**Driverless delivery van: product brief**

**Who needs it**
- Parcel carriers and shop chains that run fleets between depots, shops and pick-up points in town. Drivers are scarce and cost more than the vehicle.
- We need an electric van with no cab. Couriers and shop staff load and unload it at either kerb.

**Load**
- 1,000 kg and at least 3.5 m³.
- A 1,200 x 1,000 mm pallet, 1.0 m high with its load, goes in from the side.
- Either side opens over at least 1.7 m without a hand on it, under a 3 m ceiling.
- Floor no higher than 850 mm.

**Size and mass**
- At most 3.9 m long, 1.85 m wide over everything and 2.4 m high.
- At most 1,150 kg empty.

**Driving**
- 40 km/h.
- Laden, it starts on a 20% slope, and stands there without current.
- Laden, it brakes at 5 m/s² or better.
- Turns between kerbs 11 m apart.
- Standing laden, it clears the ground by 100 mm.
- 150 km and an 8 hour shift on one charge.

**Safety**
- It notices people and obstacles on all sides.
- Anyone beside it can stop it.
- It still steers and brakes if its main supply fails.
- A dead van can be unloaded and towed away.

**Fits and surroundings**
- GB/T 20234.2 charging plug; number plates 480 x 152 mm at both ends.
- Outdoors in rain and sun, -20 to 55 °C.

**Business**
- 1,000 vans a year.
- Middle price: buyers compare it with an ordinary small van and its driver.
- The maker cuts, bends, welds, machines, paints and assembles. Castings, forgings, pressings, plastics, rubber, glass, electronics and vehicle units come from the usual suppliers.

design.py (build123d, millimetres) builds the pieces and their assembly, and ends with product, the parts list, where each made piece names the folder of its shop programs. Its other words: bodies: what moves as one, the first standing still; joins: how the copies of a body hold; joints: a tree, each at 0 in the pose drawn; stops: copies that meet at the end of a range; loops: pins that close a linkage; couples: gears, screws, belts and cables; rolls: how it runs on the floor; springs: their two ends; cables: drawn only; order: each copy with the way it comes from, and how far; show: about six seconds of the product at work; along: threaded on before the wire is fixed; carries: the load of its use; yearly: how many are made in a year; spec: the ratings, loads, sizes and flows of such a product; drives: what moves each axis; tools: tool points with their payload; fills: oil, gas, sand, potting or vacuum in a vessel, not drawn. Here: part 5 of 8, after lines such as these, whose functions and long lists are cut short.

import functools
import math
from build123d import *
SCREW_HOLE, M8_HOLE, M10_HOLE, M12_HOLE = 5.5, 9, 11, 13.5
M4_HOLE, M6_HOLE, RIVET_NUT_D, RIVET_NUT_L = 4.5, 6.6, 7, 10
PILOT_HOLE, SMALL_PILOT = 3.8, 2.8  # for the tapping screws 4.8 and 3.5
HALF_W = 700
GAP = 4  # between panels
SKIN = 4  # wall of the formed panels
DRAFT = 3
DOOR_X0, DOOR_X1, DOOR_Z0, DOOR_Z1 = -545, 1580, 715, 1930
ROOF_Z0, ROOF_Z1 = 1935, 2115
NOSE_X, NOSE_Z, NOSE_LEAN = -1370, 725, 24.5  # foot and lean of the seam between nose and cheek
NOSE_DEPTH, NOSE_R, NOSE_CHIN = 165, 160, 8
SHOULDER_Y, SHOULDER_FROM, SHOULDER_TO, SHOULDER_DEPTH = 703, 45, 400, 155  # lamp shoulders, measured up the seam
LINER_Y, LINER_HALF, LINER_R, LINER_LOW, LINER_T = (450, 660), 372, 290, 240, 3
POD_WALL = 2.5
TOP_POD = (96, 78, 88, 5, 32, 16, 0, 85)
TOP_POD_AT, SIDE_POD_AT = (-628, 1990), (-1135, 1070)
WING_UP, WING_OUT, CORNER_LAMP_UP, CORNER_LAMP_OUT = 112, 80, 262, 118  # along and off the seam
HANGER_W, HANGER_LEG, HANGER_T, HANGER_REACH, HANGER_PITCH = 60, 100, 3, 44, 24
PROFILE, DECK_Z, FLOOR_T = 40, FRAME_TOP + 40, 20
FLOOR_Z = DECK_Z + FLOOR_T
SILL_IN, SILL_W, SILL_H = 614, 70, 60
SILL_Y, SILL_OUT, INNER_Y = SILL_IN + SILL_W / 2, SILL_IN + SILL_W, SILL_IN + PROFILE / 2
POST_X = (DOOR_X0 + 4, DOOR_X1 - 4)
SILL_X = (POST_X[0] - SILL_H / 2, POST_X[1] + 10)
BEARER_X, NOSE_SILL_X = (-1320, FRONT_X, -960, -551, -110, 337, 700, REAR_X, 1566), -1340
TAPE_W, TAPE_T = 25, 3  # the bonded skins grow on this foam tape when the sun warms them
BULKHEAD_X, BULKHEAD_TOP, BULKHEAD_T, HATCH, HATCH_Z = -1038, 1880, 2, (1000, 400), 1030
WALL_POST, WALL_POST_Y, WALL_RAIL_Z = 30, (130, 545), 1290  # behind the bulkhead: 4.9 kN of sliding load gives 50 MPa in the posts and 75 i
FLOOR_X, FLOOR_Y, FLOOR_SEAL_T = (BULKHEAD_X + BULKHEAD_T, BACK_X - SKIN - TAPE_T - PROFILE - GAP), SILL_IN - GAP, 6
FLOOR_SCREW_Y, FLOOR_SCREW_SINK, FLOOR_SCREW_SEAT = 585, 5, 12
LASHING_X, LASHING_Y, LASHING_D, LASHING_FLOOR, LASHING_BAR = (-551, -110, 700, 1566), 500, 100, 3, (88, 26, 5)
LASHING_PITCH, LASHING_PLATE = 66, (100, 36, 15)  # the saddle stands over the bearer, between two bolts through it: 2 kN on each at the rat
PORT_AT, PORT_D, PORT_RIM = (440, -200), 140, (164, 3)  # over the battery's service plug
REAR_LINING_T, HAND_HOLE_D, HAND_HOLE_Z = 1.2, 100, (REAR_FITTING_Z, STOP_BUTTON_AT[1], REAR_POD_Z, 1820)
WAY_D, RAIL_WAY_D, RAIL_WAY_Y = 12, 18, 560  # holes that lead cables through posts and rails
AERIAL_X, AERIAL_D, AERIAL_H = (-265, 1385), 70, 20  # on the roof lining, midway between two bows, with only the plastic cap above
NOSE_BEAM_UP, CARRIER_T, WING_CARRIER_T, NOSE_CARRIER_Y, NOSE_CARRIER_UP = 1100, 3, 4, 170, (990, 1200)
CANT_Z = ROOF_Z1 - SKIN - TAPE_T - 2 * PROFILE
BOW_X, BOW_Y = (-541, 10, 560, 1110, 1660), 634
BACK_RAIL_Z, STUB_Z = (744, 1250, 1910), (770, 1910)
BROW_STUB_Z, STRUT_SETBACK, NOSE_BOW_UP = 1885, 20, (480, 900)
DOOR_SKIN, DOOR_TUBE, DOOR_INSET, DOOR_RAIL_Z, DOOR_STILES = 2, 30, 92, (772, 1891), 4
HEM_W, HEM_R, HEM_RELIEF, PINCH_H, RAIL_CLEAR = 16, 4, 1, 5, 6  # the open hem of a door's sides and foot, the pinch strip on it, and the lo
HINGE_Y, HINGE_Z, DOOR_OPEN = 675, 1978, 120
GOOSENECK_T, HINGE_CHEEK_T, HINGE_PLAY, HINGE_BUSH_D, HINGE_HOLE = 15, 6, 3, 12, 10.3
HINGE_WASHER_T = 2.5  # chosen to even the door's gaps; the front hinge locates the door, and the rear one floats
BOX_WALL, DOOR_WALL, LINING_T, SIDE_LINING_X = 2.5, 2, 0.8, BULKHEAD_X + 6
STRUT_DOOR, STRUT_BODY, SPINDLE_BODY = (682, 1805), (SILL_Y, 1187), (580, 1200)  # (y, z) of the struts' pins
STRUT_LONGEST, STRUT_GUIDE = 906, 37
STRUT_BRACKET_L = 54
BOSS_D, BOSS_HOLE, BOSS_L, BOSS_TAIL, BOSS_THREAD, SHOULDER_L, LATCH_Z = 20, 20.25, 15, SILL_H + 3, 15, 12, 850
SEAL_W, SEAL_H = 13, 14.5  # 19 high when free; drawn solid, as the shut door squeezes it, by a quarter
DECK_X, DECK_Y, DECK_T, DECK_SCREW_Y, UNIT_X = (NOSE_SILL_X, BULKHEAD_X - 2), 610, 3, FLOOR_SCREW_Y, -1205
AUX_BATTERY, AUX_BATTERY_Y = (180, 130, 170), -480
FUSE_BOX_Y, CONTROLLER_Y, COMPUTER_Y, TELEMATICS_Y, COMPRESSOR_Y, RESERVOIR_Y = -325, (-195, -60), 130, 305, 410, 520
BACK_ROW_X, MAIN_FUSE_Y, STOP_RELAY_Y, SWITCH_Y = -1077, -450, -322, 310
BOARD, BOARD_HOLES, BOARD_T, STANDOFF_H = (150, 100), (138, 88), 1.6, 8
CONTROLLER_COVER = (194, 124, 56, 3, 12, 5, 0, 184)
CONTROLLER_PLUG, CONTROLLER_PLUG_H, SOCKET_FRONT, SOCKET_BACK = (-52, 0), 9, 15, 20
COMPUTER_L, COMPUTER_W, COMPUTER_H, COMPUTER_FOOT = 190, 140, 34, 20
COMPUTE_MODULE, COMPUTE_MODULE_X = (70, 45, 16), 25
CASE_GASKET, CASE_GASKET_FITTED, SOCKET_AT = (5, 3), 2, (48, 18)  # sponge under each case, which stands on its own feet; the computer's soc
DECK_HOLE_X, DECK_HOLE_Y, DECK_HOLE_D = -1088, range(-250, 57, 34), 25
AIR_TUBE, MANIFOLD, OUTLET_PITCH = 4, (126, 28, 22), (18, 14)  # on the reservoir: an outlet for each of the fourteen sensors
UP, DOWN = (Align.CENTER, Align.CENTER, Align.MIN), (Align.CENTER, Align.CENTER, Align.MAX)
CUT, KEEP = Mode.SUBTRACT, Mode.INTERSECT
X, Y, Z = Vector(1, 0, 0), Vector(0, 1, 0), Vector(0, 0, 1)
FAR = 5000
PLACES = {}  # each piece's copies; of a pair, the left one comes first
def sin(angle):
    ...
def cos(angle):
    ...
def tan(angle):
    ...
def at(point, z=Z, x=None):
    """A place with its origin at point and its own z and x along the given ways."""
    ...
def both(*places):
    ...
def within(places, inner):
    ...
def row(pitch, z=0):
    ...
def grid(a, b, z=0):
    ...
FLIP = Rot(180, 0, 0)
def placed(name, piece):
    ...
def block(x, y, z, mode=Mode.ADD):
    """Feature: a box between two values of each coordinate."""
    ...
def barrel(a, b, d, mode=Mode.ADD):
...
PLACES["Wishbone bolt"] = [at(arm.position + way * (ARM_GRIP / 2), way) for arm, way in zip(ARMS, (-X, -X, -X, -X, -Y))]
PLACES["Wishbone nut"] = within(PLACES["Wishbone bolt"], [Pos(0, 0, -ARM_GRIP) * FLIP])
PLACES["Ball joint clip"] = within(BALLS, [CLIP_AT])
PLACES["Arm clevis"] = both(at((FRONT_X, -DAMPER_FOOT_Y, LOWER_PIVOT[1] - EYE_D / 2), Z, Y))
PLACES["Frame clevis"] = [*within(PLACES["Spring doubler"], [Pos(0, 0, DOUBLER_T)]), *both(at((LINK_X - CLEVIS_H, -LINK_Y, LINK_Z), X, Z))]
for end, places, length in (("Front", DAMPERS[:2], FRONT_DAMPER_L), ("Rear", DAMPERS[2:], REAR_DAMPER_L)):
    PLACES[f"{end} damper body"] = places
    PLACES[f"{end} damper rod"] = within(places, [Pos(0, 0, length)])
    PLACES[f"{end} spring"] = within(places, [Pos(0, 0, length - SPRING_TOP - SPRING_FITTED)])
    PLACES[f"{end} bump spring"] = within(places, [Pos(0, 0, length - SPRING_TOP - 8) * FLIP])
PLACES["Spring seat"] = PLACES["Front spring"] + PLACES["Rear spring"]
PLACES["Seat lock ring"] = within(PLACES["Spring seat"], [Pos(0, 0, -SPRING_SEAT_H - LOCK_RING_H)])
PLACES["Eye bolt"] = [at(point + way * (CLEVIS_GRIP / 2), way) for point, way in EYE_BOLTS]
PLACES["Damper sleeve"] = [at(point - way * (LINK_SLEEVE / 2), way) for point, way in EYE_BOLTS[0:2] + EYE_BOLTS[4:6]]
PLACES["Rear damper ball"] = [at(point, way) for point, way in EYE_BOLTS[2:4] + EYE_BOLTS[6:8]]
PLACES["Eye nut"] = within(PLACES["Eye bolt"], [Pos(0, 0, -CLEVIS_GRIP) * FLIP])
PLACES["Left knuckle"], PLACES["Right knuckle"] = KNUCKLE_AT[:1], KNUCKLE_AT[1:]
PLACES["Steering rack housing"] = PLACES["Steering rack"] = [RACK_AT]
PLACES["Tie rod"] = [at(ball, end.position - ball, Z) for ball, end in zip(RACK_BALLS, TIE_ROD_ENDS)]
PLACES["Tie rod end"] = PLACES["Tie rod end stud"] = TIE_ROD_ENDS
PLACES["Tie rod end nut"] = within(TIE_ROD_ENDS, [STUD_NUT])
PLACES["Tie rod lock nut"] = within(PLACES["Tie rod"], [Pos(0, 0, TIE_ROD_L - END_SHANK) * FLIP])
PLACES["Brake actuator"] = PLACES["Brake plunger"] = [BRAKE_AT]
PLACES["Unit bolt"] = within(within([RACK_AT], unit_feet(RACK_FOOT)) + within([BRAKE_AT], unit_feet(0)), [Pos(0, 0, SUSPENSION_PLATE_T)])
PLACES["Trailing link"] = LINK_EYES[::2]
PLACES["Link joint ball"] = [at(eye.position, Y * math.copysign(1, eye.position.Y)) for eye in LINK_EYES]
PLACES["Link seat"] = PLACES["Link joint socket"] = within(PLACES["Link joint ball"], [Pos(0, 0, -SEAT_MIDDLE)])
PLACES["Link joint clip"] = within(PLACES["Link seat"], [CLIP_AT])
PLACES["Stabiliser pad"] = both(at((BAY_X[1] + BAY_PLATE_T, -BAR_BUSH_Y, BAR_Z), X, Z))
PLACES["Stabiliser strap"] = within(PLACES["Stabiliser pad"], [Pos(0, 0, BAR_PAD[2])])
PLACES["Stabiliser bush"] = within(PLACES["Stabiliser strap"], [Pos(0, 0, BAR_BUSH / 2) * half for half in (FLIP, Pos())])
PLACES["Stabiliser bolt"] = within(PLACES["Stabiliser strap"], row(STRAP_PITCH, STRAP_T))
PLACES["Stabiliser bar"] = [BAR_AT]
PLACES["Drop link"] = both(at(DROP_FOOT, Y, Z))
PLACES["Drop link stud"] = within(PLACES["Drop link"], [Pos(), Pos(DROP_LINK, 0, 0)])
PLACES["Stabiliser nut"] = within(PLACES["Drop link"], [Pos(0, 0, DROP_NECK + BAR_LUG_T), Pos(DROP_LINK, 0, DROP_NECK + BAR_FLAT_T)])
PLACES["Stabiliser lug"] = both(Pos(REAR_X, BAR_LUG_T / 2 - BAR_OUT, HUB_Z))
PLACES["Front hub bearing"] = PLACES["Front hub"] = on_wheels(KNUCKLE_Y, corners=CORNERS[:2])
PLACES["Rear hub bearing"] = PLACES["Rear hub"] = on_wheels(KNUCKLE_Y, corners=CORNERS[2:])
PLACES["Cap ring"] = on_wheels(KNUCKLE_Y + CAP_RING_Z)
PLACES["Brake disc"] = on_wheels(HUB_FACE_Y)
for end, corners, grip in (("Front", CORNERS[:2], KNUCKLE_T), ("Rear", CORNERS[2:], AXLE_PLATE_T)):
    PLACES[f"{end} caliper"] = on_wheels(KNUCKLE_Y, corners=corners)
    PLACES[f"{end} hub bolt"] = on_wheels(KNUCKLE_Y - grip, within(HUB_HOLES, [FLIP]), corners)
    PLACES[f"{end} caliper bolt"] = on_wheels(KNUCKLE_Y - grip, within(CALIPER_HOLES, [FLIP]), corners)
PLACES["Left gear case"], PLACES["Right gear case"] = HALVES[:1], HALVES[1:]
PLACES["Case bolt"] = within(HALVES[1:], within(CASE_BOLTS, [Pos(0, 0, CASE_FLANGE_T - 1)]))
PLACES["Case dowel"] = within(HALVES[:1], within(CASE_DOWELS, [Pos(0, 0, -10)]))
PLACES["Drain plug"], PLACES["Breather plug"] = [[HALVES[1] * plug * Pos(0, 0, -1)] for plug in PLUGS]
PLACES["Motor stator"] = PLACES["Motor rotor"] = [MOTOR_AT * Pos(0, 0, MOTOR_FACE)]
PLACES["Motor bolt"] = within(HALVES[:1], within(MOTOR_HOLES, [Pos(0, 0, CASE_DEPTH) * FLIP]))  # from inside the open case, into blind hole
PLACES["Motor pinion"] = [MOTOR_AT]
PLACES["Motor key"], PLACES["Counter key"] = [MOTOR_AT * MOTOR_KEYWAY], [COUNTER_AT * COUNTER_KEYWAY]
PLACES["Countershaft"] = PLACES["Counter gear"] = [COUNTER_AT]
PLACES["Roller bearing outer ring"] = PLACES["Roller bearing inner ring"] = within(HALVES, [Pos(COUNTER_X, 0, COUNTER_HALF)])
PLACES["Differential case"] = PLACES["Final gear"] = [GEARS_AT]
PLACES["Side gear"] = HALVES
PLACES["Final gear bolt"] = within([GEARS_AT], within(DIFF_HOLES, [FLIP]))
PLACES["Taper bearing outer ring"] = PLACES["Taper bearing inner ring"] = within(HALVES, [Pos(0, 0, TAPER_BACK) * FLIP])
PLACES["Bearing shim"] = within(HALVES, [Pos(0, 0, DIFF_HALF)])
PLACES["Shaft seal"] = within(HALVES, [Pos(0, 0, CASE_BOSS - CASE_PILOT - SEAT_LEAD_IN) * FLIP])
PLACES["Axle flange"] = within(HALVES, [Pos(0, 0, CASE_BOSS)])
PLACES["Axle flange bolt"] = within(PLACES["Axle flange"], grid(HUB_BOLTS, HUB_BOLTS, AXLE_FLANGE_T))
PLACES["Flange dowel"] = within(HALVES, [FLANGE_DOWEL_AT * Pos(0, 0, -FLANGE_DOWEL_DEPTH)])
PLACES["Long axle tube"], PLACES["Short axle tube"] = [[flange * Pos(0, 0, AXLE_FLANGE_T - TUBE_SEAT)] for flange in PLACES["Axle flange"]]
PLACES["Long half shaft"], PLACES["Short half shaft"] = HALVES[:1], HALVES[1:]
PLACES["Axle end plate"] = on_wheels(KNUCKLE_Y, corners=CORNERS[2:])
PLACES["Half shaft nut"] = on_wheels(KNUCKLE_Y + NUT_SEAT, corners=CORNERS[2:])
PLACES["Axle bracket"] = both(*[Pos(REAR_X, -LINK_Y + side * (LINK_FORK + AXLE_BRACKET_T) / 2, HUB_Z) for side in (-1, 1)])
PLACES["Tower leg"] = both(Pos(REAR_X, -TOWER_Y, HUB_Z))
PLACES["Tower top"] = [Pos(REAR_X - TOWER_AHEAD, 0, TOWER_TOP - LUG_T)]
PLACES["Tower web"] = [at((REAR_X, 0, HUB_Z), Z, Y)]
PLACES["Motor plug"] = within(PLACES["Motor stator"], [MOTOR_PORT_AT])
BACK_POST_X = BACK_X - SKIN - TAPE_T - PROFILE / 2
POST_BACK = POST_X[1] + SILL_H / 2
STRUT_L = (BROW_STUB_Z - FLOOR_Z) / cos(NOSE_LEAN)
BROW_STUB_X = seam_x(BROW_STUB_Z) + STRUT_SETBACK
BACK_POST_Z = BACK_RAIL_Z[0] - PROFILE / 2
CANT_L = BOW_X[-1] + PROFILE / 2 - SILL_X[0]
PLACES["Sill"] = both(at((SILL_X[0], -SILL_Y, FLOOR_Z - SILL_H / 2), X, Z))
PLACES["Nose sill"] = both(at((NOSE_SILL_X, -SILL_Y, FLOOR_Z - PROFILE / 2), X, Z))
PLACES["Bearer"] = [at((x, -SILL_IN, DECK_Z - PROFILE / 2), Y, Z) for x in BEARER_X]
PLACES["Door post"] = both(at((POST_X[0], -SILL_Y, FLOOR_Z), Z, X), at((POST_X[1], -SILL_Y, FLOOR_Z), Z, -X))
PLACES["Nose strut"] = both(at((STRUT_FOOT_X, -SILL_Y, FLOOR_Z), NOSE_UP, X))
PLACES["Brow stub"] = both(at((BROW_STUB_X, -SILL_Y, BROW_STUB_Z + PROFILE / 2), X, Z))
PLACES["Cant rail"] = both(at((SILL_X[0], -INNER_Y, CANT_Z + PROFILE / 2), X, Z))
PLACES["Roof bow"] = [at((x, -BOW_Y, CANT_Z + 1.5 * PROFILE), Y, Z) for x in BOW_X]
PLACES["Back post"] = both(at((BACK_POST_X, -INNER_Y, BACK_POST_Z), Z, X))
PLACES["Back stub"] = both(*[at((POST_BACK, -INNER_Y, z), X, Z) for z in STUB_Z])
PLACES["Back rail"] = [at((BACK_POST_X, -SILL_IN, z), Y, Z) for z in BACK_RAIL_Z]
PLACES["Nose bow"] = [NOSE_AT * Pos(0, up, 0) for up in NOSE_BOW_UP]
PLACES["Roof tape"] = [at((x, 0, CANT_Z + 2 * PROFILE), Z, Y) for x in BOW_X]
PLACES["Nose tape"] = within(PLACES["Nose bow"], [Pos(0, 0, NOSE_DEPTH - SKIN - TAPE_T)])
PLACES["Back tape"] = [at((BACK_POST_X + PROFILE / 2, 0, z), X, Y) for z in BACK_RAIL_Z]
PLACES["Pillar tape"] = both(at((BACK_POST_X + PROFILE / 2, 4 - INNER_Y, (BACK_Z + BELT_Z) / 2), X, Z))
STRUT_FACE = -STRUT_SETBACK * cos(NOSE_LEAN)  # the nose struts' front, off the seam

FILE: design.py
PLACES["Nose beam"] = [NOSE_AT * at((SILL_IN, NOSE_BEAM_UP, STRUT_FACE - PROFILE / 2), -X, Y)]
PLACES["Nose carrier"] = [NOSE_AT]
PLACES["Wing carrier"] = [NOSE_AT * Pos(0, WING_UP, 0) * Rot(0, 0, turn) for turn in (0, 180)]
PLACES["Pod carrier"] = within(PLACES["Top pod"], [Pos(0, 0, -SKIN)])
PLACES["Bulkhead rail"] = [at((BULKHEAD_X - PROFILE / 2, -SILL_IN, WALL_RAIL_Z), Y, Z)]
PLACES["Bulkhead post"] = both(*[Pos(BULKHEAD_X - WALL_POST / 2, -y, DECK_Z) for y in WALL_POST_Y])

# The floor is screwed down, and lifts off the charger, converter, parking actuator and inverter.
FLOOR_L, BACK_WALL_X = (FLOOR_X[1] - FLOOR_X[0]) / 2, BACK_POST_X - PROFILE / 2
PLACES["Floor board"], PLACES["Rear floor board"] = [[Pos(FLOOR_X[0] + k * FLOOR_L, 0, DECK_Z)] for k in (0.5, 1.5)]
PLACES["Floor screw"] = [Pos(x, k * FLOOR_SCREW_Y, FLOOR_Z - FLOOR_SCREW_SINK) for x in BEARER_X[2:5] + BEARER_X[6:] for k in (-1, 0, 1)]
PLACES["Lashing ring"] = [at((x, side * LASHING_Y, DECK_Z), Z, Y) for x in LASHING_X for side in (-1, 1)]
LASHING_SEAT = LASHING_FLOOR + LASHING_BAR[2]
PLACES["Lashing bolt"] = within(PLACES["Lashing ring"], row(LASHING_PITCH, LASHING_SEAT))
PLACES["Lashing plate"] = within(PLACES["Lashing ring"], [Pos(0, 0, -PROFILE - LASHING_PLATE[2])])
PLACES["Inspection port"] = [Pos(*PORT_AT, FLOOR_Z)]
FLOOR_SEAL_IN = SILL_IN - FLOOR_SEAL_T
SIDE_STRIP, BACK_STRIP = (SILL_X[1] - FLOOR_X[0], FLOOR_SEAL_T, FLOOR_T - 2), (FLOOR_SEAL_T, 2 * FLOOR_SEAL_IN, FLOOR_T - 2)
PLACES["Floor side seal"] = both(Pos((SILL_X[1] + FLOOR_X[0]) / 2, FLOOR_SEAL_T / 2 - SILL_IN, DECK_Z + 1))
PLACES["Floor back seal"] = [Pos(BACK_WALL_X - FLOOR_SEAL_T / 2, 0, DECK_Z + 1)]
PLACES["Corner baffle"] = [at((0, 0, DECK_Z + FLOOR_T / 2), -side * Z, X) for side in (-1, 1)]
NOSE_SEAL = (36, 2 * SILL_OUT, 20)  # between the first bearer and the nose's chin
PLACES["Nose seal"] = [Pos(NOSE_SILL_X - NOSE_SEAL[0] / 2, 0, DECK_Z - NOSE_SEAL[2])]
PLACES["Rear lining"] = [Pos(BACK_WALL_X, 0, FLOOR_Z)]
PLACES["Bulkhead"] = [Pos(BULKHEAD_X, 0, FLOOR_Z)]
PLACES["Hatch"] = [at((BULKHEAD_X + BULKHEAD_T, 0, HATCH_Z), X, Y)]
HATCH_SCREWS = [Pos(i * (HATCH[0] / 2 + 14), j * (HATCH[1] / 2 + 14), BULKHEAD_T) for i in (-1, 0, 1) for j in (-1, 1)]
PLACES["Hatch screw"] = within(PLACES["Hatch"], HATCH_SCREWS)
PLACES["Side lining"] = both(Pos(0, LINING_T / 2 - SILL_IN, 0))
PLACES["Lining post"] = both(Pos(SIDE_LINING_X + WALL_POST / 2, -SILL_IN - WALL_POST / 2, FLOOR_Z))  # backs the side lining's front edge
ROOF_LINING_X = (BOW_X[0] - PROFILE / 2, BOW_X[-1] + PROFILE / 2)
PLACES["Roof lining"] = [Pos(sum(ROOF_LINING_X) / 2, 0, CANT_Z + PROFILE - LINING_T)]
PLACES["Satellite aerial"] = [Pos(x, 0, CANT_Z + PROFILE) for x in AERIAL_X]


def make_sill():
    with BuildPart() as sill:
        tube(SILL_H, SILL_W, SILL_X[1] - SILL_X[0])
        pilots(PLACES["Sill"][0], PLACES["Skirt screw"][:4], HANGER_T)
        pilots(PLACES["Sill"][0], PLACES["Slide bush"][:4], 0)
        pilots(PLACES["Sill"][1], PLACES["Quarter screw"], HANGER_T)
        pilots(PLACES["Sill"][0], PLACES["Sill nut"], 0, RIVET_NUT_D)
    return sill.part


def make_nose_sill():
    return plain_tube(PROFILE, SILL_W, SILL_X[0] - NOSE_SILL_X, BOX_WALL)


def make_bearer():
    with BuildPart() as bearer:
        tube(PROFILE, PROFILE, 2 * SILL_IN)
        pilots(PLACES["Bearer"][1], PLACES["Liner screw"][:2] + PLACES["Liner screw"][4:6], LINER_T)
        pilots(PLACES["Bearer"][2], PLACES["Floor screw"][:3], FLOOR_T - FLOOR_SCREW_SINK)  # the deck's screws stand in the same places
        holes(seen_from(PLACES["Bearer"][3], PLACES["Lashing bolt"][:4]), M8_HOLE, LASHING_SEAT + PROFILE)
    return bearer.part


def make_door_post():
    with BuildPart() as post:
        tube(SILL_H, SILL_W, CANT_Z - FLOOR_Z, BOX_WALL)
        pilots(PLACES["Door post"][0], PLACES["Cheek screw"][:4], HANGER_T)
        pilots(PLACES["Door post"][0], PLACES["Latch screw"][:2], LATCH_FOOT, RIVET_NUT_D)
        holes(seen_from(PLACES["Door post"][0], PLACES["Post boss"][:1]), BOSS_HOLE, SILL_H)  # in a rear post it passes the spindle strut's lead
        holes(seen_from(PLACES["Door post"][0], PLACES["Door latch"][:1]), WAY_D, SILL_H)
    return post.part


def make_strut_bracket():
    with BuildPart() as bracket:
        tube(SILL_H, PROFILE, STRUT_BRACKET_L)
        holes(seen_from(PLACES["Strut bracket"][0], PLACES["Post boss"][1:2]), BOSS_HOLE, SILL_H)
    return bracket.part


def make_nose_strut():
    with BuildPart() as strut:
        add(Pos(0, 0, -PROFILE) * plain_tube(PROFILE, SILL_W, STRUT_L + 2 * PROFILE, BOX_WALL))
        for z, keep in ((0, Keep.TOP), (STRUT_L, Keep.BOTTOM)):
            split(bisect_by=Plane(origin=(0, 0, z), z_dir=(-sin(NOSE_LEAN), 0, cos(NOSE_LEAN))), keep=keep)
        pilots(PLACES["Nose strut"][0], PLACES["Cheek screw"][4:6], HANGER_T)
    return strut.part


def make_brow_stub():
    return plain_tube(PROFILE, SILL_W, SILL_X[0] - BROW_STUB_X, BOX_WALL)


def make_cant_rail():
    return plain_tube(PROFILE, PROFILE, CANT_L, BOX_WALL)


def make_roof_bow():
    return plain_tube(PROFILE, PROFILE, 2 * BOW_Y, BOX_WALL)


def make_back_post():
    return plain_tube(PROFILE, PROFILE, BACK_RAIL_Z[-1] + PROFILE / 2 - BACK_POST_Z, BOX_WALL)


def make_back_stub():
    return plain_tube(PROFILE, PROFILE, BACK_POST_X - PROFILE / 2 - POST_BACK, BOX_WALL)


def make_back_rail():
    with BuildPart() as rail:
        tube(PROFILE, PROFILE, 2 * SILL_IN, BOX_WALL)
        holes([at((PROFILE / 2, 0, SILL_IN + side * RAIL_WAY_Y), X) for side in (-1, 1)], RAIL_WAY_D, PROFILE)
    return rail.part


def make_bulkhead_post():
    return plain_tube(WALL_POST, WALL_POST, WALL_RAIL_Z - PROFILE / 2 - DECK_Z, DOOR_WALL)


def make_nose_carrier():
    """A channel from the nose beam to the skin, behind the front lidar and the brow's cameras."""
    t, (low, top), face = CARRIER_T, NOSE_CARRIER_UP, NOSE_DEPTH - SKIN
    with BuildPart() as carrier:
        extrude(strip(symmetric([(NOSE_CARRIER_Y, STRUT_FACE), (NOSE_CARRIER_Y, face - t / 2)]), t, 4), FAR, both=True)
        side = [(NOSE_BEAM_UP - PROFILE / 2, STRUT_FACE), (NOSE_BEAM_UP + PROFILE / 2, STRUT_FACE), (top, face - 12), (top, face), (low, face), (low, face - 12)]
        extrude(outline(side, plane=Plane.YZ), FAR, both=True, mode=KEEP)
        holes(seen_from(NOSE_AT, PLACES["Brow pod"] + PLACES["Front lidar"]), WIDE_LEAD_HOLE, SKIN + t)
        screw_holes(NOSE_AT, PLACES["Brow screw"], POD_SCREW_HOLE)
        screw_holes(NOSE_AT, PLACES["Front lidar screw"], SCREW_HOLE)
    return carrier.part


def make_wing_carrier():
    """From a nose strut's front to the inside of the shoulder; it has the holes of both sides."""
    t, foot = WING_CARRIER_T, STRUT_FACE + WING_CARRIER_T / 2
    wall = [(SHOULDER_Y - out * tan(DRAFT) - (SKIN + t / 2) / cos(DRAFT), out) for out in (24, 132)]
    with BuildPart() as carrier:
        extrude(strip([(SILL_IN + 6, foot), (SILL_OUT - 14, foot), *wall], t, 5), 30, both=True)
        for k, place in enumerate(PLACES["Wing carrier"]):
            screw_holes(place, PLACES["Wing screw"][2 * k:2 * k + 2], POD_SCREW_HOLE)
        holes(seen_from(PLACES["Wing carrier"][0], PLACES["Lidar wing"][:1]), LEAD_HOLE, SKIN + t + 1)
    return carrier.part


def make_pod_carrier():
    """From a front door post to the inside of the roof cap, behind a top pod."""
    t, post = CARRIER_T, SILL_X[0] - TOP_POD_AT[0] - CARRIER_T / 2
    with BuildPart() as carrier:
        extrude(strip([(-TOP_POD[-1] / 2 - 12, -t / 2), (post, -t / 2), (post, -60)], t, t), 25, both=True)
        holes([Pos()], WIDE_LEAD_HOLE, t)
        holes(row(TOP_POD[-1]), POD_SCREW_HOLE, t)
    return carrier.part


def make_nose_bow():
    t = HANGER_T
    with BuildPart() as bow:
        extrude(strip(symmetric([(SILL_IN - t / 2, -54), (SILL_IN - t / 2, 100), (520, NOSE_DEPTH - SKIN - TAPE_T - t / 2)]), t, 4), 30, both=True)
    return bow.part


def floor_holes(name):
    """A board's holes as (places, d, depth)."""
    k, place = ("Floor board", "Rear floor board").index(name), PLACES[name][0]
    screws, rings, port = [[Pos(p.position.X, p.position.Y, FLOOR_T) for p in seen_from(place, places)] for places in (PLACES["Floor screw"][9 * k:9 * k + 9], PLACES["Lashing ring"][4 * k:4 * k + 4], PLACES["Inspection port"])]
    return [(screws, FLOOR_SCREW_SEAT, FLOOR_SCREW_SINK), (screws, SCREW_HOLE, FLOOR_T), (rings, LASHING_D + 2, FLOOR_T)] + k * [(port, PORT_RIM[0] + 1, PORT_RIM[1]), (port, PORT_D + 1, FLOOR_T)]


def floor_board(name):
    with BuildPart() as board:
        flat(FLOOR_L - 1, 2 * FLOOR_Y, FLOOR_T, 6)
        for places, d, depth in floor_holes(name):
            holes(places, d, depth)
    return board.part


def make_floor_board():
    return floor_board("Floor board")


def make_rear_floor_board():
    return floor_board("Rear floor board")

def lashing_ring():
    r, seat = LASHING_D / 2, LASHING_SEAT
    with BuildPart() as pan:
        lathe([(0, 0), (r, 0), (r, FLOOR_T), (r - 2, FLOOR_T), (r - 2, LASHING_FLOOR), (0, LASHING_FLOOR)])
        flat(*LASHING_BAR[:2], seat, 6)
        with Locations((0, 18, seat + 4)):
            Torus(18, 3.5)  # the ring, folded down
        block((-10, 10), (-7, 7), (seat, FLOOR_T - 1))  # its saddle
        holes(row(LASHING_PITCH, seat), M8_HOLE, seat)
    return pan.part


def make_lashing_plate():
    """Welded under the bearer, so that the ring's pull goes into both of its side walls."""
    with BuildPart() as backing:
        flat(*LASHING_PLATE, 6)
        holes(row(LASHING_PITCH, LASHING_PLATE[2]), 8, LASHING_PLATE[2])
    return backing.part


def satellite_aerial():
    with BuildPart() as aerial:
        lathe([(0, 0), (AERIAL_D / 2, 0), (AERIAL_D / 2, AERIAL_H), (0, AERIAL_H)], (0, 0, 8))
    return aerial.part


def inspection_port():
    (rim, t), r = PORT_RIM, PORT_D / 2
    with BuildPart() as port:
        lathe([(0, 0), (r - 7, 0), (r - 7, -2), (r - 6, -2), (r - 6, 0), (rim / 2, 0), (rim / 2, -t), (r, -t), (r, 2 - FLOOR_T), (r - 8, 2 - FLOOR_T), (r - 8, -10), (0, -10)])
        holes(row(50), 24, 7)  # grips of its screw-out lid, which is drawn in one with its ring
    return port.part


def corner_baffle():
    """Closes the floor between the sill's end, the back post and the pillar."""
    side = [(x, SKIN - HALF_W - 1 + (x - DOOR_X1 - GAP) * tan(DRAFT)) for x in (SILL_X[1], BACK_WALL_X)]
    with BuildPart() as baffle:
        extrude(outline([*side, (BACK_WALL_X, -FLOOR_SEAL_IN), (SILL_X[1], -FLOOR_SEAL_IN)]), FLOOR_T / 2, both=True)
    return baffle.part


def make_rear_lining():
    t = REAR_LINING_T
    wing, y = POST_BACK + 1 - BACK_WALL_X, SILL_IN - t / 2
    with BuildPart() as lining:
        extrude(strip([(wing, -y), (-t / 2, -y), (-t / 2, y), (wing, y)], t, 2, Plane.XY), BACK_RAIL_Z[-1] + PROFILE / 2 - FLOOR_Z, dir=Z)
        holes([at((0, 0, z - FLOOR_Z), X) for z in HAND_HOLE_Z], HAND_HOLE_D, t)  # reach the plugs of the cameras, the stop lamp and the stop button
    return lining.part


BULKHEAD_KNEE = NOSE_Z + (BULKHEAD_X - strut_back_x(NOSE_Z)) / tan(NOSE_LEAN)


def make_bulkhead():
    t, lean = BULKHEAD_T, BULKHEAD_T / 2 / cos(NOSE_LEAN)
    knee = BULKHEAD_KNEE + (t / 2 - lean) / tan(NOSE_LEAN)
    with BuildPart() as wall:
        path = [(t / 2, 0), (t / 2, knee - FLOOR_Z), (strut_back_x(BULKHEAD_TOP) + lean - BULKHEAD_X, BULKHEAD_TOP - FLOOR_Z)]
        extrude(strip(path, t, 3), SILL_IN + 15, both=True)
        with BuildSketch(Plane.YZ):
            with Locations((0, HATCH_Z - FLOOR_Z)):
                RectangleRounded(*HATCH, 30)
        extrude(amount=t, mode=CUT)
        pilots(PLACES["Bulkhead"][0], PLACES["Hatch screw"], t, wall=t)
    return wall.part


def make_hatch():
    with BuildPart() as hatch:
        with BuildSketch():
            RectangleRounded(HATCH[0] + 56, HATCH[1] + 56, 12)
            with GridLocations(60, 40, 12, 2):  # lets the computer's heat out
                SlotOverall(40, 8, mode=CUT)
        extrude(amount=BULKHEAD_T)
        holes(HATCH_SCREWS, SCREW_HOLE, BULKHEAD_T)
    return hatch.part


def make_side_lining():
    front, top = SIDE_LINING_X, BROW_STUB_Z + PROFILE / 2
    with BuildPart() as lining:
        plate([(front, FLOOR_Z + 4), (POST_X[0] + 20, FLOOR_Z + 4), (POST_X[0] + 20, top), (strut_back_x(top) + 6, top), (front, BULKHEAD_KNEE)], (4,) * 5, LINING_T)
    return lining.part


def make_roof_lining():
    with BuildPart() as lining:
        with BuildSketch():
            RectangleRounded(ROOF_LINING_X[1] - ROOF_LINING_X[0], 2 * SILL_IN - 120, 10)
        extrude(amount=LINING_T)
    return lining.part



DOOR_FRAME_X = (DOOR_X0 + DOOR_INSET, DOOR_X1 - DOOR_INSET)
DOOR_FRAME_L, DOOR_FRAME_Y = DOOR_FRAME_X[1] - DOOR_FRAME_X[0], HALF_W - DOOR_SKIN - DOOR_TUBE / 2
DOOR_MIDDLE = sum(DOOR_FRAME_X) / 2
STILE_Z = (DOOR_RAIL_Z[0] + DOOR_TUBE / 2, DOOR_RAIL_Z[1] - DOOR_TUBE / 2)
DOOR_ENDS = ((DOOR_FRAME_X[0], -X), (DOOR_FRAME_X[1], X))  # each end of the frame, and the way to its post
POST_FACE = DOOR_INSET - 4 - SILL_H / 2  # from the frame's end to the post


def at_door_ends(off, y, z, way=None, x=None):
    """Four places, off beyond the ends of the doors' frames: left front, left rear, right front, right rear."""
    return both(*[at(Vector(end, -y, z) + out * off, Z if way is None else out * way, x) for end, out in DOOR_ENDS])


PLACES["Door skin"] = [at((DOOR_MIDDLE, side * (HALF_W - DOOR_SKIN / 2), DOOR_Z0), Z, -side * X) for side in (-1, 1)]  # y points into the van
PLACES["Pinch strip"] = within(PLACES["Door skin"], [Pos(0, 2 * HEM_R + (PINCH_H - DOOR_SKIN) / 2, 0)])
DOOR_HALF, DOOR_H, LOW_RAIL_L = (DOOR_X1 - DOOR_X0) / 2, DOOR_Z1 - DOOR_Z0, DOOR_FRAME_L + 2 * (POST_FACE - RAIL_CLEAR)
PLACES["Door lining"] = both(Pos(DOOR_MIDDLE, DOOR_SKIN + DOOR_TUBE + LINING_T / 2 - HALF_W, DOOR_RAIL_Z[0]))
PLACES["Lower door rail"] = both(at((DOOR_MIDDLE - LOW_RAIL_L / 2, -DOOR_FRAME_Y, DOOR_RAIL_Z[0]), X, Z))  # runs on past the stiles, to back the skin's corners
PLACES["Door rail"] = both(at((DOOR_FRAME_X[0], -DOOR_FRAME_Y, DOOR_RAIL_Z[1]), X, Z))
PLACES["Door stile"] = both(*[Pos(DOOR_FRAME_X[0] + DOOR_TUBE / 2 + k * (DOOR_FRAME_L - DOOR_TUBE) / (DOOR_STILES - 1), -DOOR_FRAME_Y, STILE_Z[0]) for k in range(DOOR_STILES)])
PLACES["Gooseneck"] = at_door_ends(GOOSENECK_T / 2, HINGE_Y, HINGE_Z, x=-Y)
PLACES["Hinge bush"] = at_door_ends(0, HINGE_Y, HINGE_Z, 1)
HINGE_GRIP, HINGE_IN = GOOSENECK_T + 2 * (HINGE_PLAY + HINGE_CHEEK_T), HINGE_PLAY + HINGE_CHEEK_T
PLACES["Hinge cheek"] = at_door_ends(HINGE_CHEEK_T / 2 - HINGE_IN, HINGE_Y, HINGE_Z, x=-Y) + at_door_ends(HINGE_GRIP - HINGE_IN - HINGE_CHEEK_T / 2, HINGE_Y, HINGE_Z, x=-Y)
PLACES["Hinge bolt"] = at_door_ends(-HINGE_IN, HINGE_Y, HINGE_Z, -1)
PLACES["Hinge nut"] = at_door_ends(HINGE_GRIP - HINGE_IN, HINGE_Y, HINGE_Z, 1)
PLACES["Hinge washer"] = [place for off in (-HINGE_PLAY, GOOSENECK_T + HINGE_PLAY - HINGE_WASHER_T) for place in at_door_ends(off, HINGE_Y, HINGE_Z, 1)[::2]]
HEADER_Z, HEADER_L = DOOR_Z1 + 5, DOOR_FRAME_L - 2 * HINGE_IN
PLACES["Header"] = both(at((DOOR_FRAME_X[0] + HINGE_IN, DOOR_TUBE / 2 - SILL_OUT, HEADER_Z), X, Z))
PLACES["Door boss"] = at_door_ends(GOOSENECK_T, *STRUT_DOOR, 1) + at_door_ends(0, DOOR_FRAME_Y, LATCH_Z, 1)
STRUT_ENDS = (STRUT_BODY, SPINDLE_BODY) * 2  # a gas strut in front, a spindle strut behind
PLACES["Post boss"] = [at_door_ends(POST_FACE, *foot, -1)[k] for k, foot in enumerate(STRUT_ENDS)]
PLACES["Strut bracket"] = both(at((POST_X[1], -SILL_IN, SPINDLE_BODY[1]), Y, X))
PLACES["Door pin"], PLACES["Post pin"] = [within(PLACES[boss], [Pos(0, 0, BOSS_L)]) for boss in ("Door boss", "Post boss")]
STRUT_OFF = (POST_FACE + GOOSENECK_T) / 2
STRUT_WAYS = [Vector(0, y - STRUT_DOOR[0], STRUT_DOOR[1] - z) for y, z in STRUT_ENDS]
STRUT_FEET = [at_door_ends(STRUT_OFF, *STRUT_ENDS[k], 1, way)[k] for k, way in enumerate(STRUT_WAYS)]
STRUT_HEADS = [at_door_ends(STRUT_OFF, *STRUT_DOOR, 1, -way)[k] for k, way in enumerate(STRUT_WAYS)]
PLACES["Gas spring tube"], PLACES["Gas spring rod"] = STRUT_HEADS[::2], STRUT_FEET[::2]
PLACES["Spindle strut case"], PLACES["Spindle strut rod"] = STRUT_FEET[1::2], STRUT_HEADS[1::2]
LATCH_FOOT = 3

PLACES["Door latch"] = at_door_ends(POST_FACE, SILL_Y, LATCH_Z, -1, -Y)
LATCH_SCREWS = [Pos(0, side * 42, LATCH_FOOT) for side in (-1, 1)]
PLACES["Latch screw"] = within(PLACES["Door latch"], LATCH_SCREWS)
PLACES["Latch nut"] = within(PLACES["Latch screw"], [Pos(0, 0, -LATCH_FOOT)])
SEAL_EDGE = HEM_W + 2  # the seals press on the skin inside its hem
SEAL_IN = SEAL_EDGE + SEAL_W / 2
SILL_SEAL_TOP = FLOOR_Z - 4
SIDE_SEAL_L, SILL_SEAL_L = DOOR_Z1 - 1 - SILL_SEAL_TOP, 2 * (DOOR_HALF - SEAL_EDGE)
PLACES["Post seal"] = both(*[at((x, -SILL_OUT, SILL_SEAL_TOP), Z, -Y) for x in (DOOR_X0 + SEAL_IN, DOOR_X1 - SEAL_IN)])
PLACES["Sill seal"] = both(at((DOOR_X0 + SEAL_EDGE, -SILL_OUT, SILL_SEAL_TOP - SEAL_W / 2), X, -Y))
PLACES["Header seal"] = both(at((DOOR_FRAME_X[0] + HINGE_IN, -SILL_OUT, DOOR_Z1 - SEAL_W / 2 - 0.5), X, -Y))
ROOF_SEAL = (2 * DOOR_HALF - 4, 3.5, ROOF_Z0 - DOOR_Z1 + 0.8)  # under the roof's edge, past the goosenecks; 7 high when free
PLACES["Roof seal"] = both(Pos(DOOR_MIDDLE, 2.3 - HALF_W, DOOR_Z1 - 0.5))


def hem(start, end):
    """Feature: an open hem along the skin's edge from start to end (x, z), with the skin on its left; its leg is mitred at both ends."""
    start, way = Vector(start[0], 0, start[1]), Vector(end[0] - start[0], 0, end[1] - start[1])
    edge = Plane(origin=start + Y * (HEM_R - DOOR_SKIN / 2), x_dir=Y.cross(way), z_dir=way)
    low, top, leg = HEM_RELIEF, way.length - HEM_RELIEF, HEM_W - HEM_R
    with BuildSketch(edge.offset(low)) as fold:
        Circle(HEM_R)
        Circle(HEM_R - DOOR_SKIN, mode=CUT)
        Rectangle(HEM_R, 2 * HEM_R, align=(Align.MIN, Align.CENTER), mode=KEEP)
    extrude(fold.sketch, top - low)
    face = Plane(origin=edge.origin + Y * HEM_R, x_dir=edge.x_dir, z_dir=-Y)
    extrude(outline([(0, low), (0, top), (-leg, top - leg), (-leg, low + leg)], (0, 0, 3, 3), face), DOOR_SKIN, dir=-Y)


def make_door_skin():
    x = DOOR_HALF - HEM_R
    corners = [(-x, DOOR_H), (-x, HEM_R), (x, HEM_R), (x, DOOR_H)]
    with BuildPart() as skin:
        plate(corners, (), DOOR_SKIN)
        for start, end in zip(corners, corners[1:]):
            hem(start, end)
    return skin.part


def pinch_strip():
    x, top, leg = DOOR_HALF - HEM_R, DOOR_H - HEM_W, HEM_W - HEM_R
    with BuildPart() as strips:
        plate(symmetric([(x, HEM_R), (x, top), (x - leg, top), (x - leg, HEM_W)]), (), PINCH_H)
    return strips.part


def make_door_lining():
    with BuildPart() as lining:
        plate(symmetric([(DOOR_FRAME_L / 2 - 6, z) for z in (-8, DOOR_RAIL_Z[1] - DOOR_RAIL_Z[0] + 8)]), (6,) * 4, LINING_T)
    return lining.part


def make_door_rail():
    return plain_tube(DOOR_TUBE, DOOR_TUBE, DOOR_FRAME_L, DOOR_WALL)


def make_lower_door_rail():
    return plain_tube(DOOR_TUBE, DOOR_TUBE, LOW_RAIL_L, DOOR_WALL)


def make_door_stile():
    return plain_tube(DOOR_TUBE, DOOR_TUBE, STILE_Z[1] - STILE_Z[0], DOOR_WALL)


def make_header():
    return plain_tube(PROFILE, DOOR_TUBE, HEADER_L, DOOR_WALL)


def make_gooseneck():
    """Swings round the roof cap's edge; x points outward from the hinge's axis."""
    inner, outer, back = 54, 80, DOOR_OPEN - 2
    frame = (HALF_W - DOOR_SKIN - DOOR_TUBE - HINGE_Y, HALF_W - DOOR_SKIN - HINGE_Y - 2)
    with BuildPart() as neck:
        with BuildSketch(Plane.XZ) as shape:
            Circle(outer)
            Circle(inner, mode=CUT)
            Polygon((0, 0), (-200 * sin(back), -200 * cos(back)), (-200, -200), (frame[1], -200), (frame[1], -inner), align=None, mode=KEEP)
            with Locations(Rot(0, 0, -90 - back) * Pos((outer - 14) / 2, 0)):
                SlotCenterToCenter(outer - 14, 24)
            with Locations((sum(frame) / 2, -125)):
                RectangleRounded(frame[1] - frame[0], 134, 5)
            Circle(HINGE_BUSH_D / 2, mode=CUT)
        extrude(amount=GOOSENECK_T / 2, both=True)
    return neck.part


def make_hinge_cheek():
    rail, top, out = SILL_IN - HINGE_Y, CANT_Z - HINGE_Z, SILL_OUT - HINGE_Y
    low = HEADER_Z - PROFILE / 2 - HINGE_Z
    with BuildPart() as cheek:
        plate([(rail + 4, top), (rail + PROFILE - 4, top), (13, 10), (13, -10), (out, -20), (out, low), (out - DOOR_TUBE, low), (out - DOOR_TUBE, -15)], (0, 0, 8, 8, 8, 3, 3, 20), HINGE_CHEEK_T)
        cross_holes([(0, 0)], HINGE_HOLE)
    return cheek.part


def boss_blank(low):
    """Feature: a round boss from z = low up to the face that a strut's pin seats on."""
    lathe([(0, low), (BOSS_D / 2, low), (BOSS_D / 2, BOSS_L - 0.5), (BOSS_D / 2 - 0.5, BOSS_L), (0, BOSS_L)])


def make_door_boss():
    with BuildPart() as boss:
        boss_blank(0)
        holes([Pos(0, 0, BOSS_L)], 8, BOSS_L)
    return boss.part


def make_post_boss():
    """Goes through the post and is welded to both of its walls."""
    with BuildPart() as boss:
        boss_blank(-BOSS_TAIL)
        holes([Pos(0, 0, BOSS_L)], 8, BOSS_THREAD)
        blind_holes([Pos(0, 0, BOSS_L)], 6.8, BOSS_THREAD + 4)
    return boss.part


def strut_eye():
    Cylinder(10, 10)
    block((0, 24), (-6.4, 6.4), (-5, 5))
    Cylinder(5.05, 10, mode=CUT)


def strut_tube(size, motor=None):
    (d, rod, stroke), floor = size, 30 + (motor[1] if motor else 0)
    top = floor + stroke + 12
    with BuildPart() as case:
        barrel((24, 0, 0), (top + STRUT_GUIDE, 0, 0), d)
        if motor:
            barrel((24, 0, 0), (24 + motor[1], 0, 0), motor[0])
        fillet(case.edges().filter_by(GeomType.CIRCLE), 1.5)
        barrel((floor, 0, 0), (top + STRUT_GUIDE, 0, 0), rod + 0.2, CUT)
        barrel((floor, 0, 0), (top, 0, 0), rod + 6.2, CUT)
        strut_eye()
    return case.part


def strut_rod(size, motor=None):
    _, rod, stroke = size
    end = STRUT_LONGEST - stroke - 30 - (motor[1] if motor else 0)
    with BuildPart() as part:
        barrel((24, 0, 0), (end, 0, 0), rod)
        barrel((end - 12, 0, 0), (end, 0, 0), rod + 6)
        strut_eye()
    return part.part


def door_latch():
    reach, striker = POST_FACE - BOSS_L - 1, DOOR_FRAME_Y - SILL_Y
    with BuildPart() as latch:
        block((-28, 28), (-52, 52), (0, LATCH_FOOT))
        block((-28, striker + 12), (-30, 30), (0, reach))
        block((striker - 10, striker + 12), (-9.5, 9.5), (12, reach), CUT)  # the striker's way in; the claw stays undrawn
        holes(LATCH_SCREWS, SCREW_HOLE, LATCH_FOOT)
    return latch.part


def door_seal(length):
    with BuildPart() as seal:
        extrude(outline([(0, -SEAL_W / 2), (SEAL_H, -SEAL_W / 2), (SEAL_H, SEAL_W / 2), (0, SEAL_W / 2)], (0, 6, 6, 0)), length)
    return seal.part


# ======== Equipment deck in the nose ========

DECK_TOP = DECK_Z + DECK_T
FUSE_BOX, TELEMATICS, COMPRESSOR, RESERVOIR = (150, 90, 55), (130, 90, 35), (150, 90, 110), (150, 90, 100)
MAIN_FUSES, STOP_RELAY, SWITCH = (100, 50, 45), (50, 50, 60), (150, 50, 35)


def on_deck(y):
    return Pos(UNIT_X, y, DECK_TOP)


PLACES["Equipment deck"] = [Pos(sum(DECK_X) / 2, 0, DECK_Z)]
PLACES["Grommet"] = [Pos(DECK_HOLE_X, y, DECK_TOP) for y in DECK_HOLE_Y]
# Rubber bushes line the holes where leads pass through the skeleton
PLACES["Post bush"] = within(PLACES["Door latch"], [Pos(0, 0, -SILL_H) * FLIP])
PLACES["Strut lead bush"] = [Pos(0, 0, STRUT_BODY[1] - LATCH_Z) * place for place in PLACES["Post bush"][1::2]]
PLACES["Rail bush"] = [Pos(BACK_POST_X, side * RAIL_WAY_Y, z + PROFILE / 2) for z in BACK_RAIL_Z[1:] for side in (-1, 1)]
PLACES["Nose bush"] = within(PLACES["Brow pod"] + PLACES["Front lidar"], [Pos(0, 0, -SKIN - CARRIER_T) * FLIP])
PLACES["Wing bush"] = within(PLACES["Lidar wing"], [Pos(0, 0, -SKIN - WING_CARRIER_T) * FLIP])
PLACES["Pod bush"] = within(PLACES["Pod carrier"], [Pos(0, 0, -CARRIER_T) * FLIP])
LEAD_BUSHES = {"Post bush": (WAY_D, SILL_H), "Strut lead bush": (BOSS_HOLE, SILL_H), "Rail bush": (RAIL_WAY_D, PROFILE), "Nose bush": (WIDE_LEAD_HOLE, CARRIER_T), "Wing bush": (LEAD_HOLE, WING_CARRIER_T), "Pod bush": (WIDE_LEAD_HOLE, CARRIER_T)}
PLACES["Deck screw"] = [Pos(x, side * DECK_SCREW_Y, DECK_TOP) for x in BEARER_X[:2] for side in (-1, 1)]
DECK_UNITS = (("Fuse box", FUSE_BOX, FUSE_BOX_Y), ("Telematics box", TELEMATICS, TELEMATICS_Y), ("Air compressor", COMPRESSOR, COMPRESSOR_Y), ("Air reservoir", RESERVOIR, RESERVOIR_Y))
BACK_ROW = (("Main fuse block", MAIN_FUSES, MAIN_FUSE_Y), ("Stop relay", STOP_RELAY, STOP_RELAY_Y), ("Ethernet switch", SWITCH, SWITCH_Y))
for name, size, y in DECK_UNITS:
    PLACES[name] = [on_deck(y)]
for name, size, y in BACK_ROW:
    PLACES[name] = [at((BACK_ROW_X, y, DECK_TOP), Z, Y)]
MAT_T, MAT_FITTED = 4, 3.4  # the clamps press the battery into its rubber mat
PLACES["Battery mat"] = [on_deck(AUX_BATTERY_Y)]
PLACES["Auxiliary battery"] = within(PLACES["Battery mat"], [Pos(0, 0, MAT_FITTED)])
PLACES["Battery clamp"] = within(PLACES["Battery mat"], [Rot(0, 0, 0), Rot(0, 0, 180)])
CLAMP_T = 2
CLAMP_SCREWS = within([Pos(0, AUX_BATTERY[1] / 2 + 20, CLAMP_T)], row(50))
PLACES["Computer case"] = [on_deck(COMPUTER_Y)]
CASE_T = 4
COMPUTER_SCREWS = grid(COMPUTER_L - 40, COMPUTER_W + COMPUTER_FOOT + CASE_T, CASE_T)
PLACES["Unit screw"] = [PLACES[name][0] * screw for name, size, _ in DECK_UNITS + BACK_ROW for screw in unit_bolts(size, 2)] + within(PLACES["Battery clamp"], CLAMP_SCREWS) + within(PLACES["Computer case"], COMPUTER_SCREWS)
PLACES["Controller gasket"], PLACES["Computer gasket"] = [on_deck(y) for y in CONTROLLER_Y], PLACES["Computer case"]
PLACES["Controller cover"] = within(PLACES["Controller gasket"], [Pos(0, 0, CASE_GASKET_FITTED)])
PLACES["Controller cover screw"] = behind(PLACES["Controller gasket"], CONTROLLER_COVER[-1], DECK_T)
CONTROLLER_SOCKET = pod_end(CONTROLLER_COVER) * Pos(*CONTROLLER_PLUG)
PLACES["Controller socket"] = within(PLACES["Controller cover"], [CONTROLLER_SOCKET])
BOARDS = [on_deck(y) * Pos(0, 0, STANDOFF_H - DECK_T) for y in (*CONTROLLER_Y, COMPUTER_Y)]
PLACES["Controller board"], PLACES["Carrier board"] = BOARDS[:2], BOARDS[2:]
PLACES["Standoff"] = within(BOARDS, grid(*BOARD_HOLES, -STANDOFF_H))
PLACES["Board screw"] = within(BOARDS, grid(*BOARD_HOLES, BOARD_T))
PLACES["Compute module"] = [BOARDS[2] * Pos(COMPUTE_MODULE_X, 0, BOARD_T)]
PLACES["Thermal pad"] = within(PLACES["Compute module"], [Pos(0, 0, COMPUTE_MODULE[2])])
PAD_T, END_PLATE_T = 2, 2
PEDESTAL_Z = STANDOFF_H - DECK_T + BOARD_T + COMPUTE_MODULE[2] + PAD_T - 0.3
SCREW_PORTS = [(side * (COMPUTER_W / 2 - 3), COMPUTER_H - 3) for side in (-1, 1)]
PLACES["Computer end plate"] = [PLACES["Computer case"][0] * at((side * COMPUTER_L / 2, 0, 0), side * X, side * Y) for side in (-1, 1)]
END_PLATE_SCREWS = [Pos(y, z, END_PLATE_T) for y, z in SCREW_PORTS]
PLACES["End plate screw"] = within(PLACES["Computer end plate"], END_PLATE_SCREWS)
END_PLATE_SOCKETS = [Pos(side * SOCKET_AT[0], SOCKET_AT[1], END_PLATE_T) for side in (1, -1)]
PLACES["Camera socket"] = within(PLACES["Computer end plate"][:1], END_PLATE_SOCKETS)
PLACES["Ethernet socket"], PLACES["Supply socket"] = [[PLACES["Computer end plate"][1] * socket] for socket in END_PLATE_SOCKETS]
PANEL_UNITS = (("Controller socket", POD_WALL), ("Camera socket", END_PLATE_T), ("Ethernet socket", END_PLATE_T), ("Supply socket", END_PLATE_T), ("Jump socket", SKIN + INLET_GASKET_T), ("Key lock", SKIN), ("Towing release", SKIN))
PLACES["Panel nut"] = [place * Pos(0, 0, -wall) * FLIP for name, wall in PANEL_UNITS for place in PLACES[name]]


def make_equipment_deck():
    place = PLACES["Equipment deck"][0]
    with BuildPart() as deck:
        with BuildSketch():
            RectangleRounded(DECK_X[1] - DECK_X[0], 2 * DECK_Y, 6)
            with Locations(*[Pos(post.position.X, post.position.Y) for post in seen_from(place, PLACES["Bulkhead post"])]):
                RectangleRounded(WALL_POST + 10, WALL_POST + 10, 3, mode=CUT)  # round the posts and their welds
        extrude(amount=DECK_T)
        for name, d in (("Deck screw", SCREW_HOLE), ("Unit screw", PILOT_HOLE), ("Controller cover screw", POD_SCREW_HOLE), ("Standoff", 4.2)):
            holes([Pos(p.position.X, p.position.Y, DECK_T) for p in seen_from(place, PLACES[name])], d, DECK_T)
        holes(seen_from(place, PLACES["Grommet"]), DECK_HOLE_D, DECK_T)
    return deck.part


def make_battery_clamp():
    """Stands against the battery's side, with a lip over its top and a wing round each end."""
    t, (length, width, high) = CLAMP_T, AUX_BATTERY
    x, y, top = length / 2 + 0.1 + t / 2, width / 2 + 0.1 + t / 2, MAT_FITTED + high + t / 2
    with BuildPart() as clamp:
        extrude(strip([(y + 30, t / 2), (y, t / 2), (y, top), (y - 28, top)], t, t, Plane.YZ), 40, both=True)
        extrude(strip(symmetric([(x, y - 25), (x, y)]), t, t, Plane.XY.offset(30)), 50)
        holes(CLAMP_SCREWS, SCREW_HOLE, t)
    return clamp.part


AUX_POLES = [Pos(side * (AUX_BATTERY[0] / 2 - 25), 42, AUX_BATTERY[2]) for side in (-1, 1)]


def auxiliary_battery():
    with BuildPart() as battery:
        Box(*AUX_BATTERY, align=UP)
        fillet(battery.edges().filter_by_position(Axis.Z, 1, FAR), 3)
        with Locations(*AUX_POLES):
            Cylinder(8, 14, align=UP)
    return battery.part


def grommet(hole, bore, panel):
    r = hole / 2
    with BuildPart() as part:
        lathe([(bore / 2, 2), (r + 2.5, 2), (r + 2.5, 0), (r, 0), (r, -panel), (r + 0.8, -panel), (r, -panel - 3), (bore / 2, -panel - 3)])
    return part.part


def lead_bush(name):
    hole, length = LEAD_BUSHES[name]
    r = hole / 2
    with BuildPart() as bush:
        lathe([(r - 1, 1.5), (r + 2, 1.5), (r + 2, 0), (r, 0), (r, -length), (r - 1, -length)])
    return bush.part


def air_reservoir():
    length, d, high = RESERVOIR
    with BuildPart() as tank:
        barrel((-length / 2, 0, high - d / 2), (length / 2, 0, high - d / 2), d)
        fillet(tank.edges().filter_by(GeomType.CIRCLE), 25)
        block((-40, 40), (-25, 25), (0, 30))  # pressure switch and drain
        with Locations((0, 0, high - 10)):
            Box(*MANIFOLD[:2], MANIFOLD[2] + 10, align=UP)  # valves and outlets
        footed(RESERVOIR, 2)
    return tank.part


def board():
    with BuildPart() as part:
        with BuildSketch():
            RectangleRounded(*BOARD, 3)
        extrude(amount=BOARD_T)
        holes(grid(*BOARD_HOLES, BOARD_T), 3.2, BOARD_T)
    return part.part


def make_controller_board():
    return board()


def make_carrier_board():
    return board()


def make_controller_cover():
    rib, port = screw_port()
    foot = (rib - port) & Pos(POD_WALL - 10, 0, -CASE_GASKET_FITTED) * drafted(20, 20, 1, 0, CASE_GASKET_FITTED, -1)  # stands inside the gasket
    with BuildPart() as cover:
        pod(CONTROLLER_COVER, [CONTROLLER_SOCKET], BUTTON_HOLE)
        add([end * foot for end in pod_ends(CONTROLLER_COVER)])
    return cover.part


def computer_section():
    """Half of the extruded case (y, z): a foot rebated for the gasket, a wall with a screw port, fins, and a pedestal over the module."""
    y, top, fins = COMPUTER_W / 2, COMPUTER_H + CASE_T, 6
    points = [(30, PEDESTAL_Z), (36, COMPUTER_H), (y - 7, COMPUTER_H), (y - 7, COMPUTER_H - 7), (y - 2, COMPUTER_H - 8), (y - 2, CASE_GASKET_FITTED), (y + 4, CASE_GASKET_FITTED), (y + 4, 0)]
    points += [(y + 2 + COMPUTER_FOOT, 0), (y + 2 + COMPUTER_FOOT, CASE_T), (y + 7, CASE_T), (y + 2, 2 * CASE_T)]
    for k in range(fins):
        middle = y - k * y / (fins - 0.5)
        points += [(middle + 2, top), (middle + 1, top + 24), (middle - 1, top + 24), (middle - 2, top)]
    return points


def make_computer_case():
    with BuildPart() as case:
        extrude(outline(symmetric(computer_section()), plane=Plane.YZ), COMPUTER_L / 2, both=True)
        holes(COMPUTER_SCREWS, SCREW_HOLE, CASE_T)
        blind_holes(seen_from(PLACES["Computer case"][0], PLACES["End plate screw"]), SMALL_PILOT, 16)
    return case.part


def make_computer_end_plate():
    high = COMPUTER_H + CASE_T - CASE_GASKET_FITTED
    with BuildPart() as end:
        with BuildSketch():
            with Locations((0, CASE_GASKET_FITTED + high / 2)):
                RectangleRounded(COMPUTER_W + 4, high, 1)
        extrude(amount=END_PLATE_T)
        holes(END_PLATE_SCREWS, 4, END_PLATE_T)
        holes(END_PLATE_SOCKETS, BUTTON_HOLE, END_PLATE_T)
    return end.part


def slab(size):
    with BuildPart() as part:
        Box(*size, align=UP)
    return part.part


if __name__ == "__main__":
    assembly = Compound(children=[
        *placed("Roof cap", make_roof_cap()),  # Roof cap
        *placed("Nose", make_nose()),  # Nose
        *placed("Left cheek", make_left_cheek()),  # Left cheek
        *placed("Right cheek", make_right_cheek()),  # Right cheek
        *placed("Left skirt", make_left_skirt()),  # Left skirt
        *placed("Right skirt", make_right_skirt()),  # Right skirt
        *placed("Left rear quarter", make_left_rear_quarter()),  # Left rear quarter
        *placed("Right rear quarter", make_right_rear_quarter()),  # Right rear quarter
        *placed("Left rear pillar", make_left_rear_pillar()),  # Left rear pillar
        *placed("Right rear pillar", make_right_rear_pillar()),  # Right rear pillar
        *placed("Rear panel", make_rear_panel()),  # Rear panel
        *placed("Rear bumper", make_rear_bumper()),  # Rear bumper
        *placed("Front bumper", make_front_bumper()),  # Front bumper
        *placed("Arch liner", make_arch_liner()),  # Arch liner
        *placed("Liner rib", make_liner_rib()),  # Liner rib
        *placed("Skirt hanger", make_hanger()),  # Skirt hanger
        *placed("Quarter hanger", make_hanger()),  # Quarter hanger
        *placed("Stay hanger", make_hanger()),  # Stay hanger
        *placed("Sliding hanger", make_sliding_hanger()),  # Sliding hanger
        *placed("Cheek hanger", make_hanger()),  # Cheek hanger
        *placed("Bumper hanger", make_hanger()),  # Bumper hanger
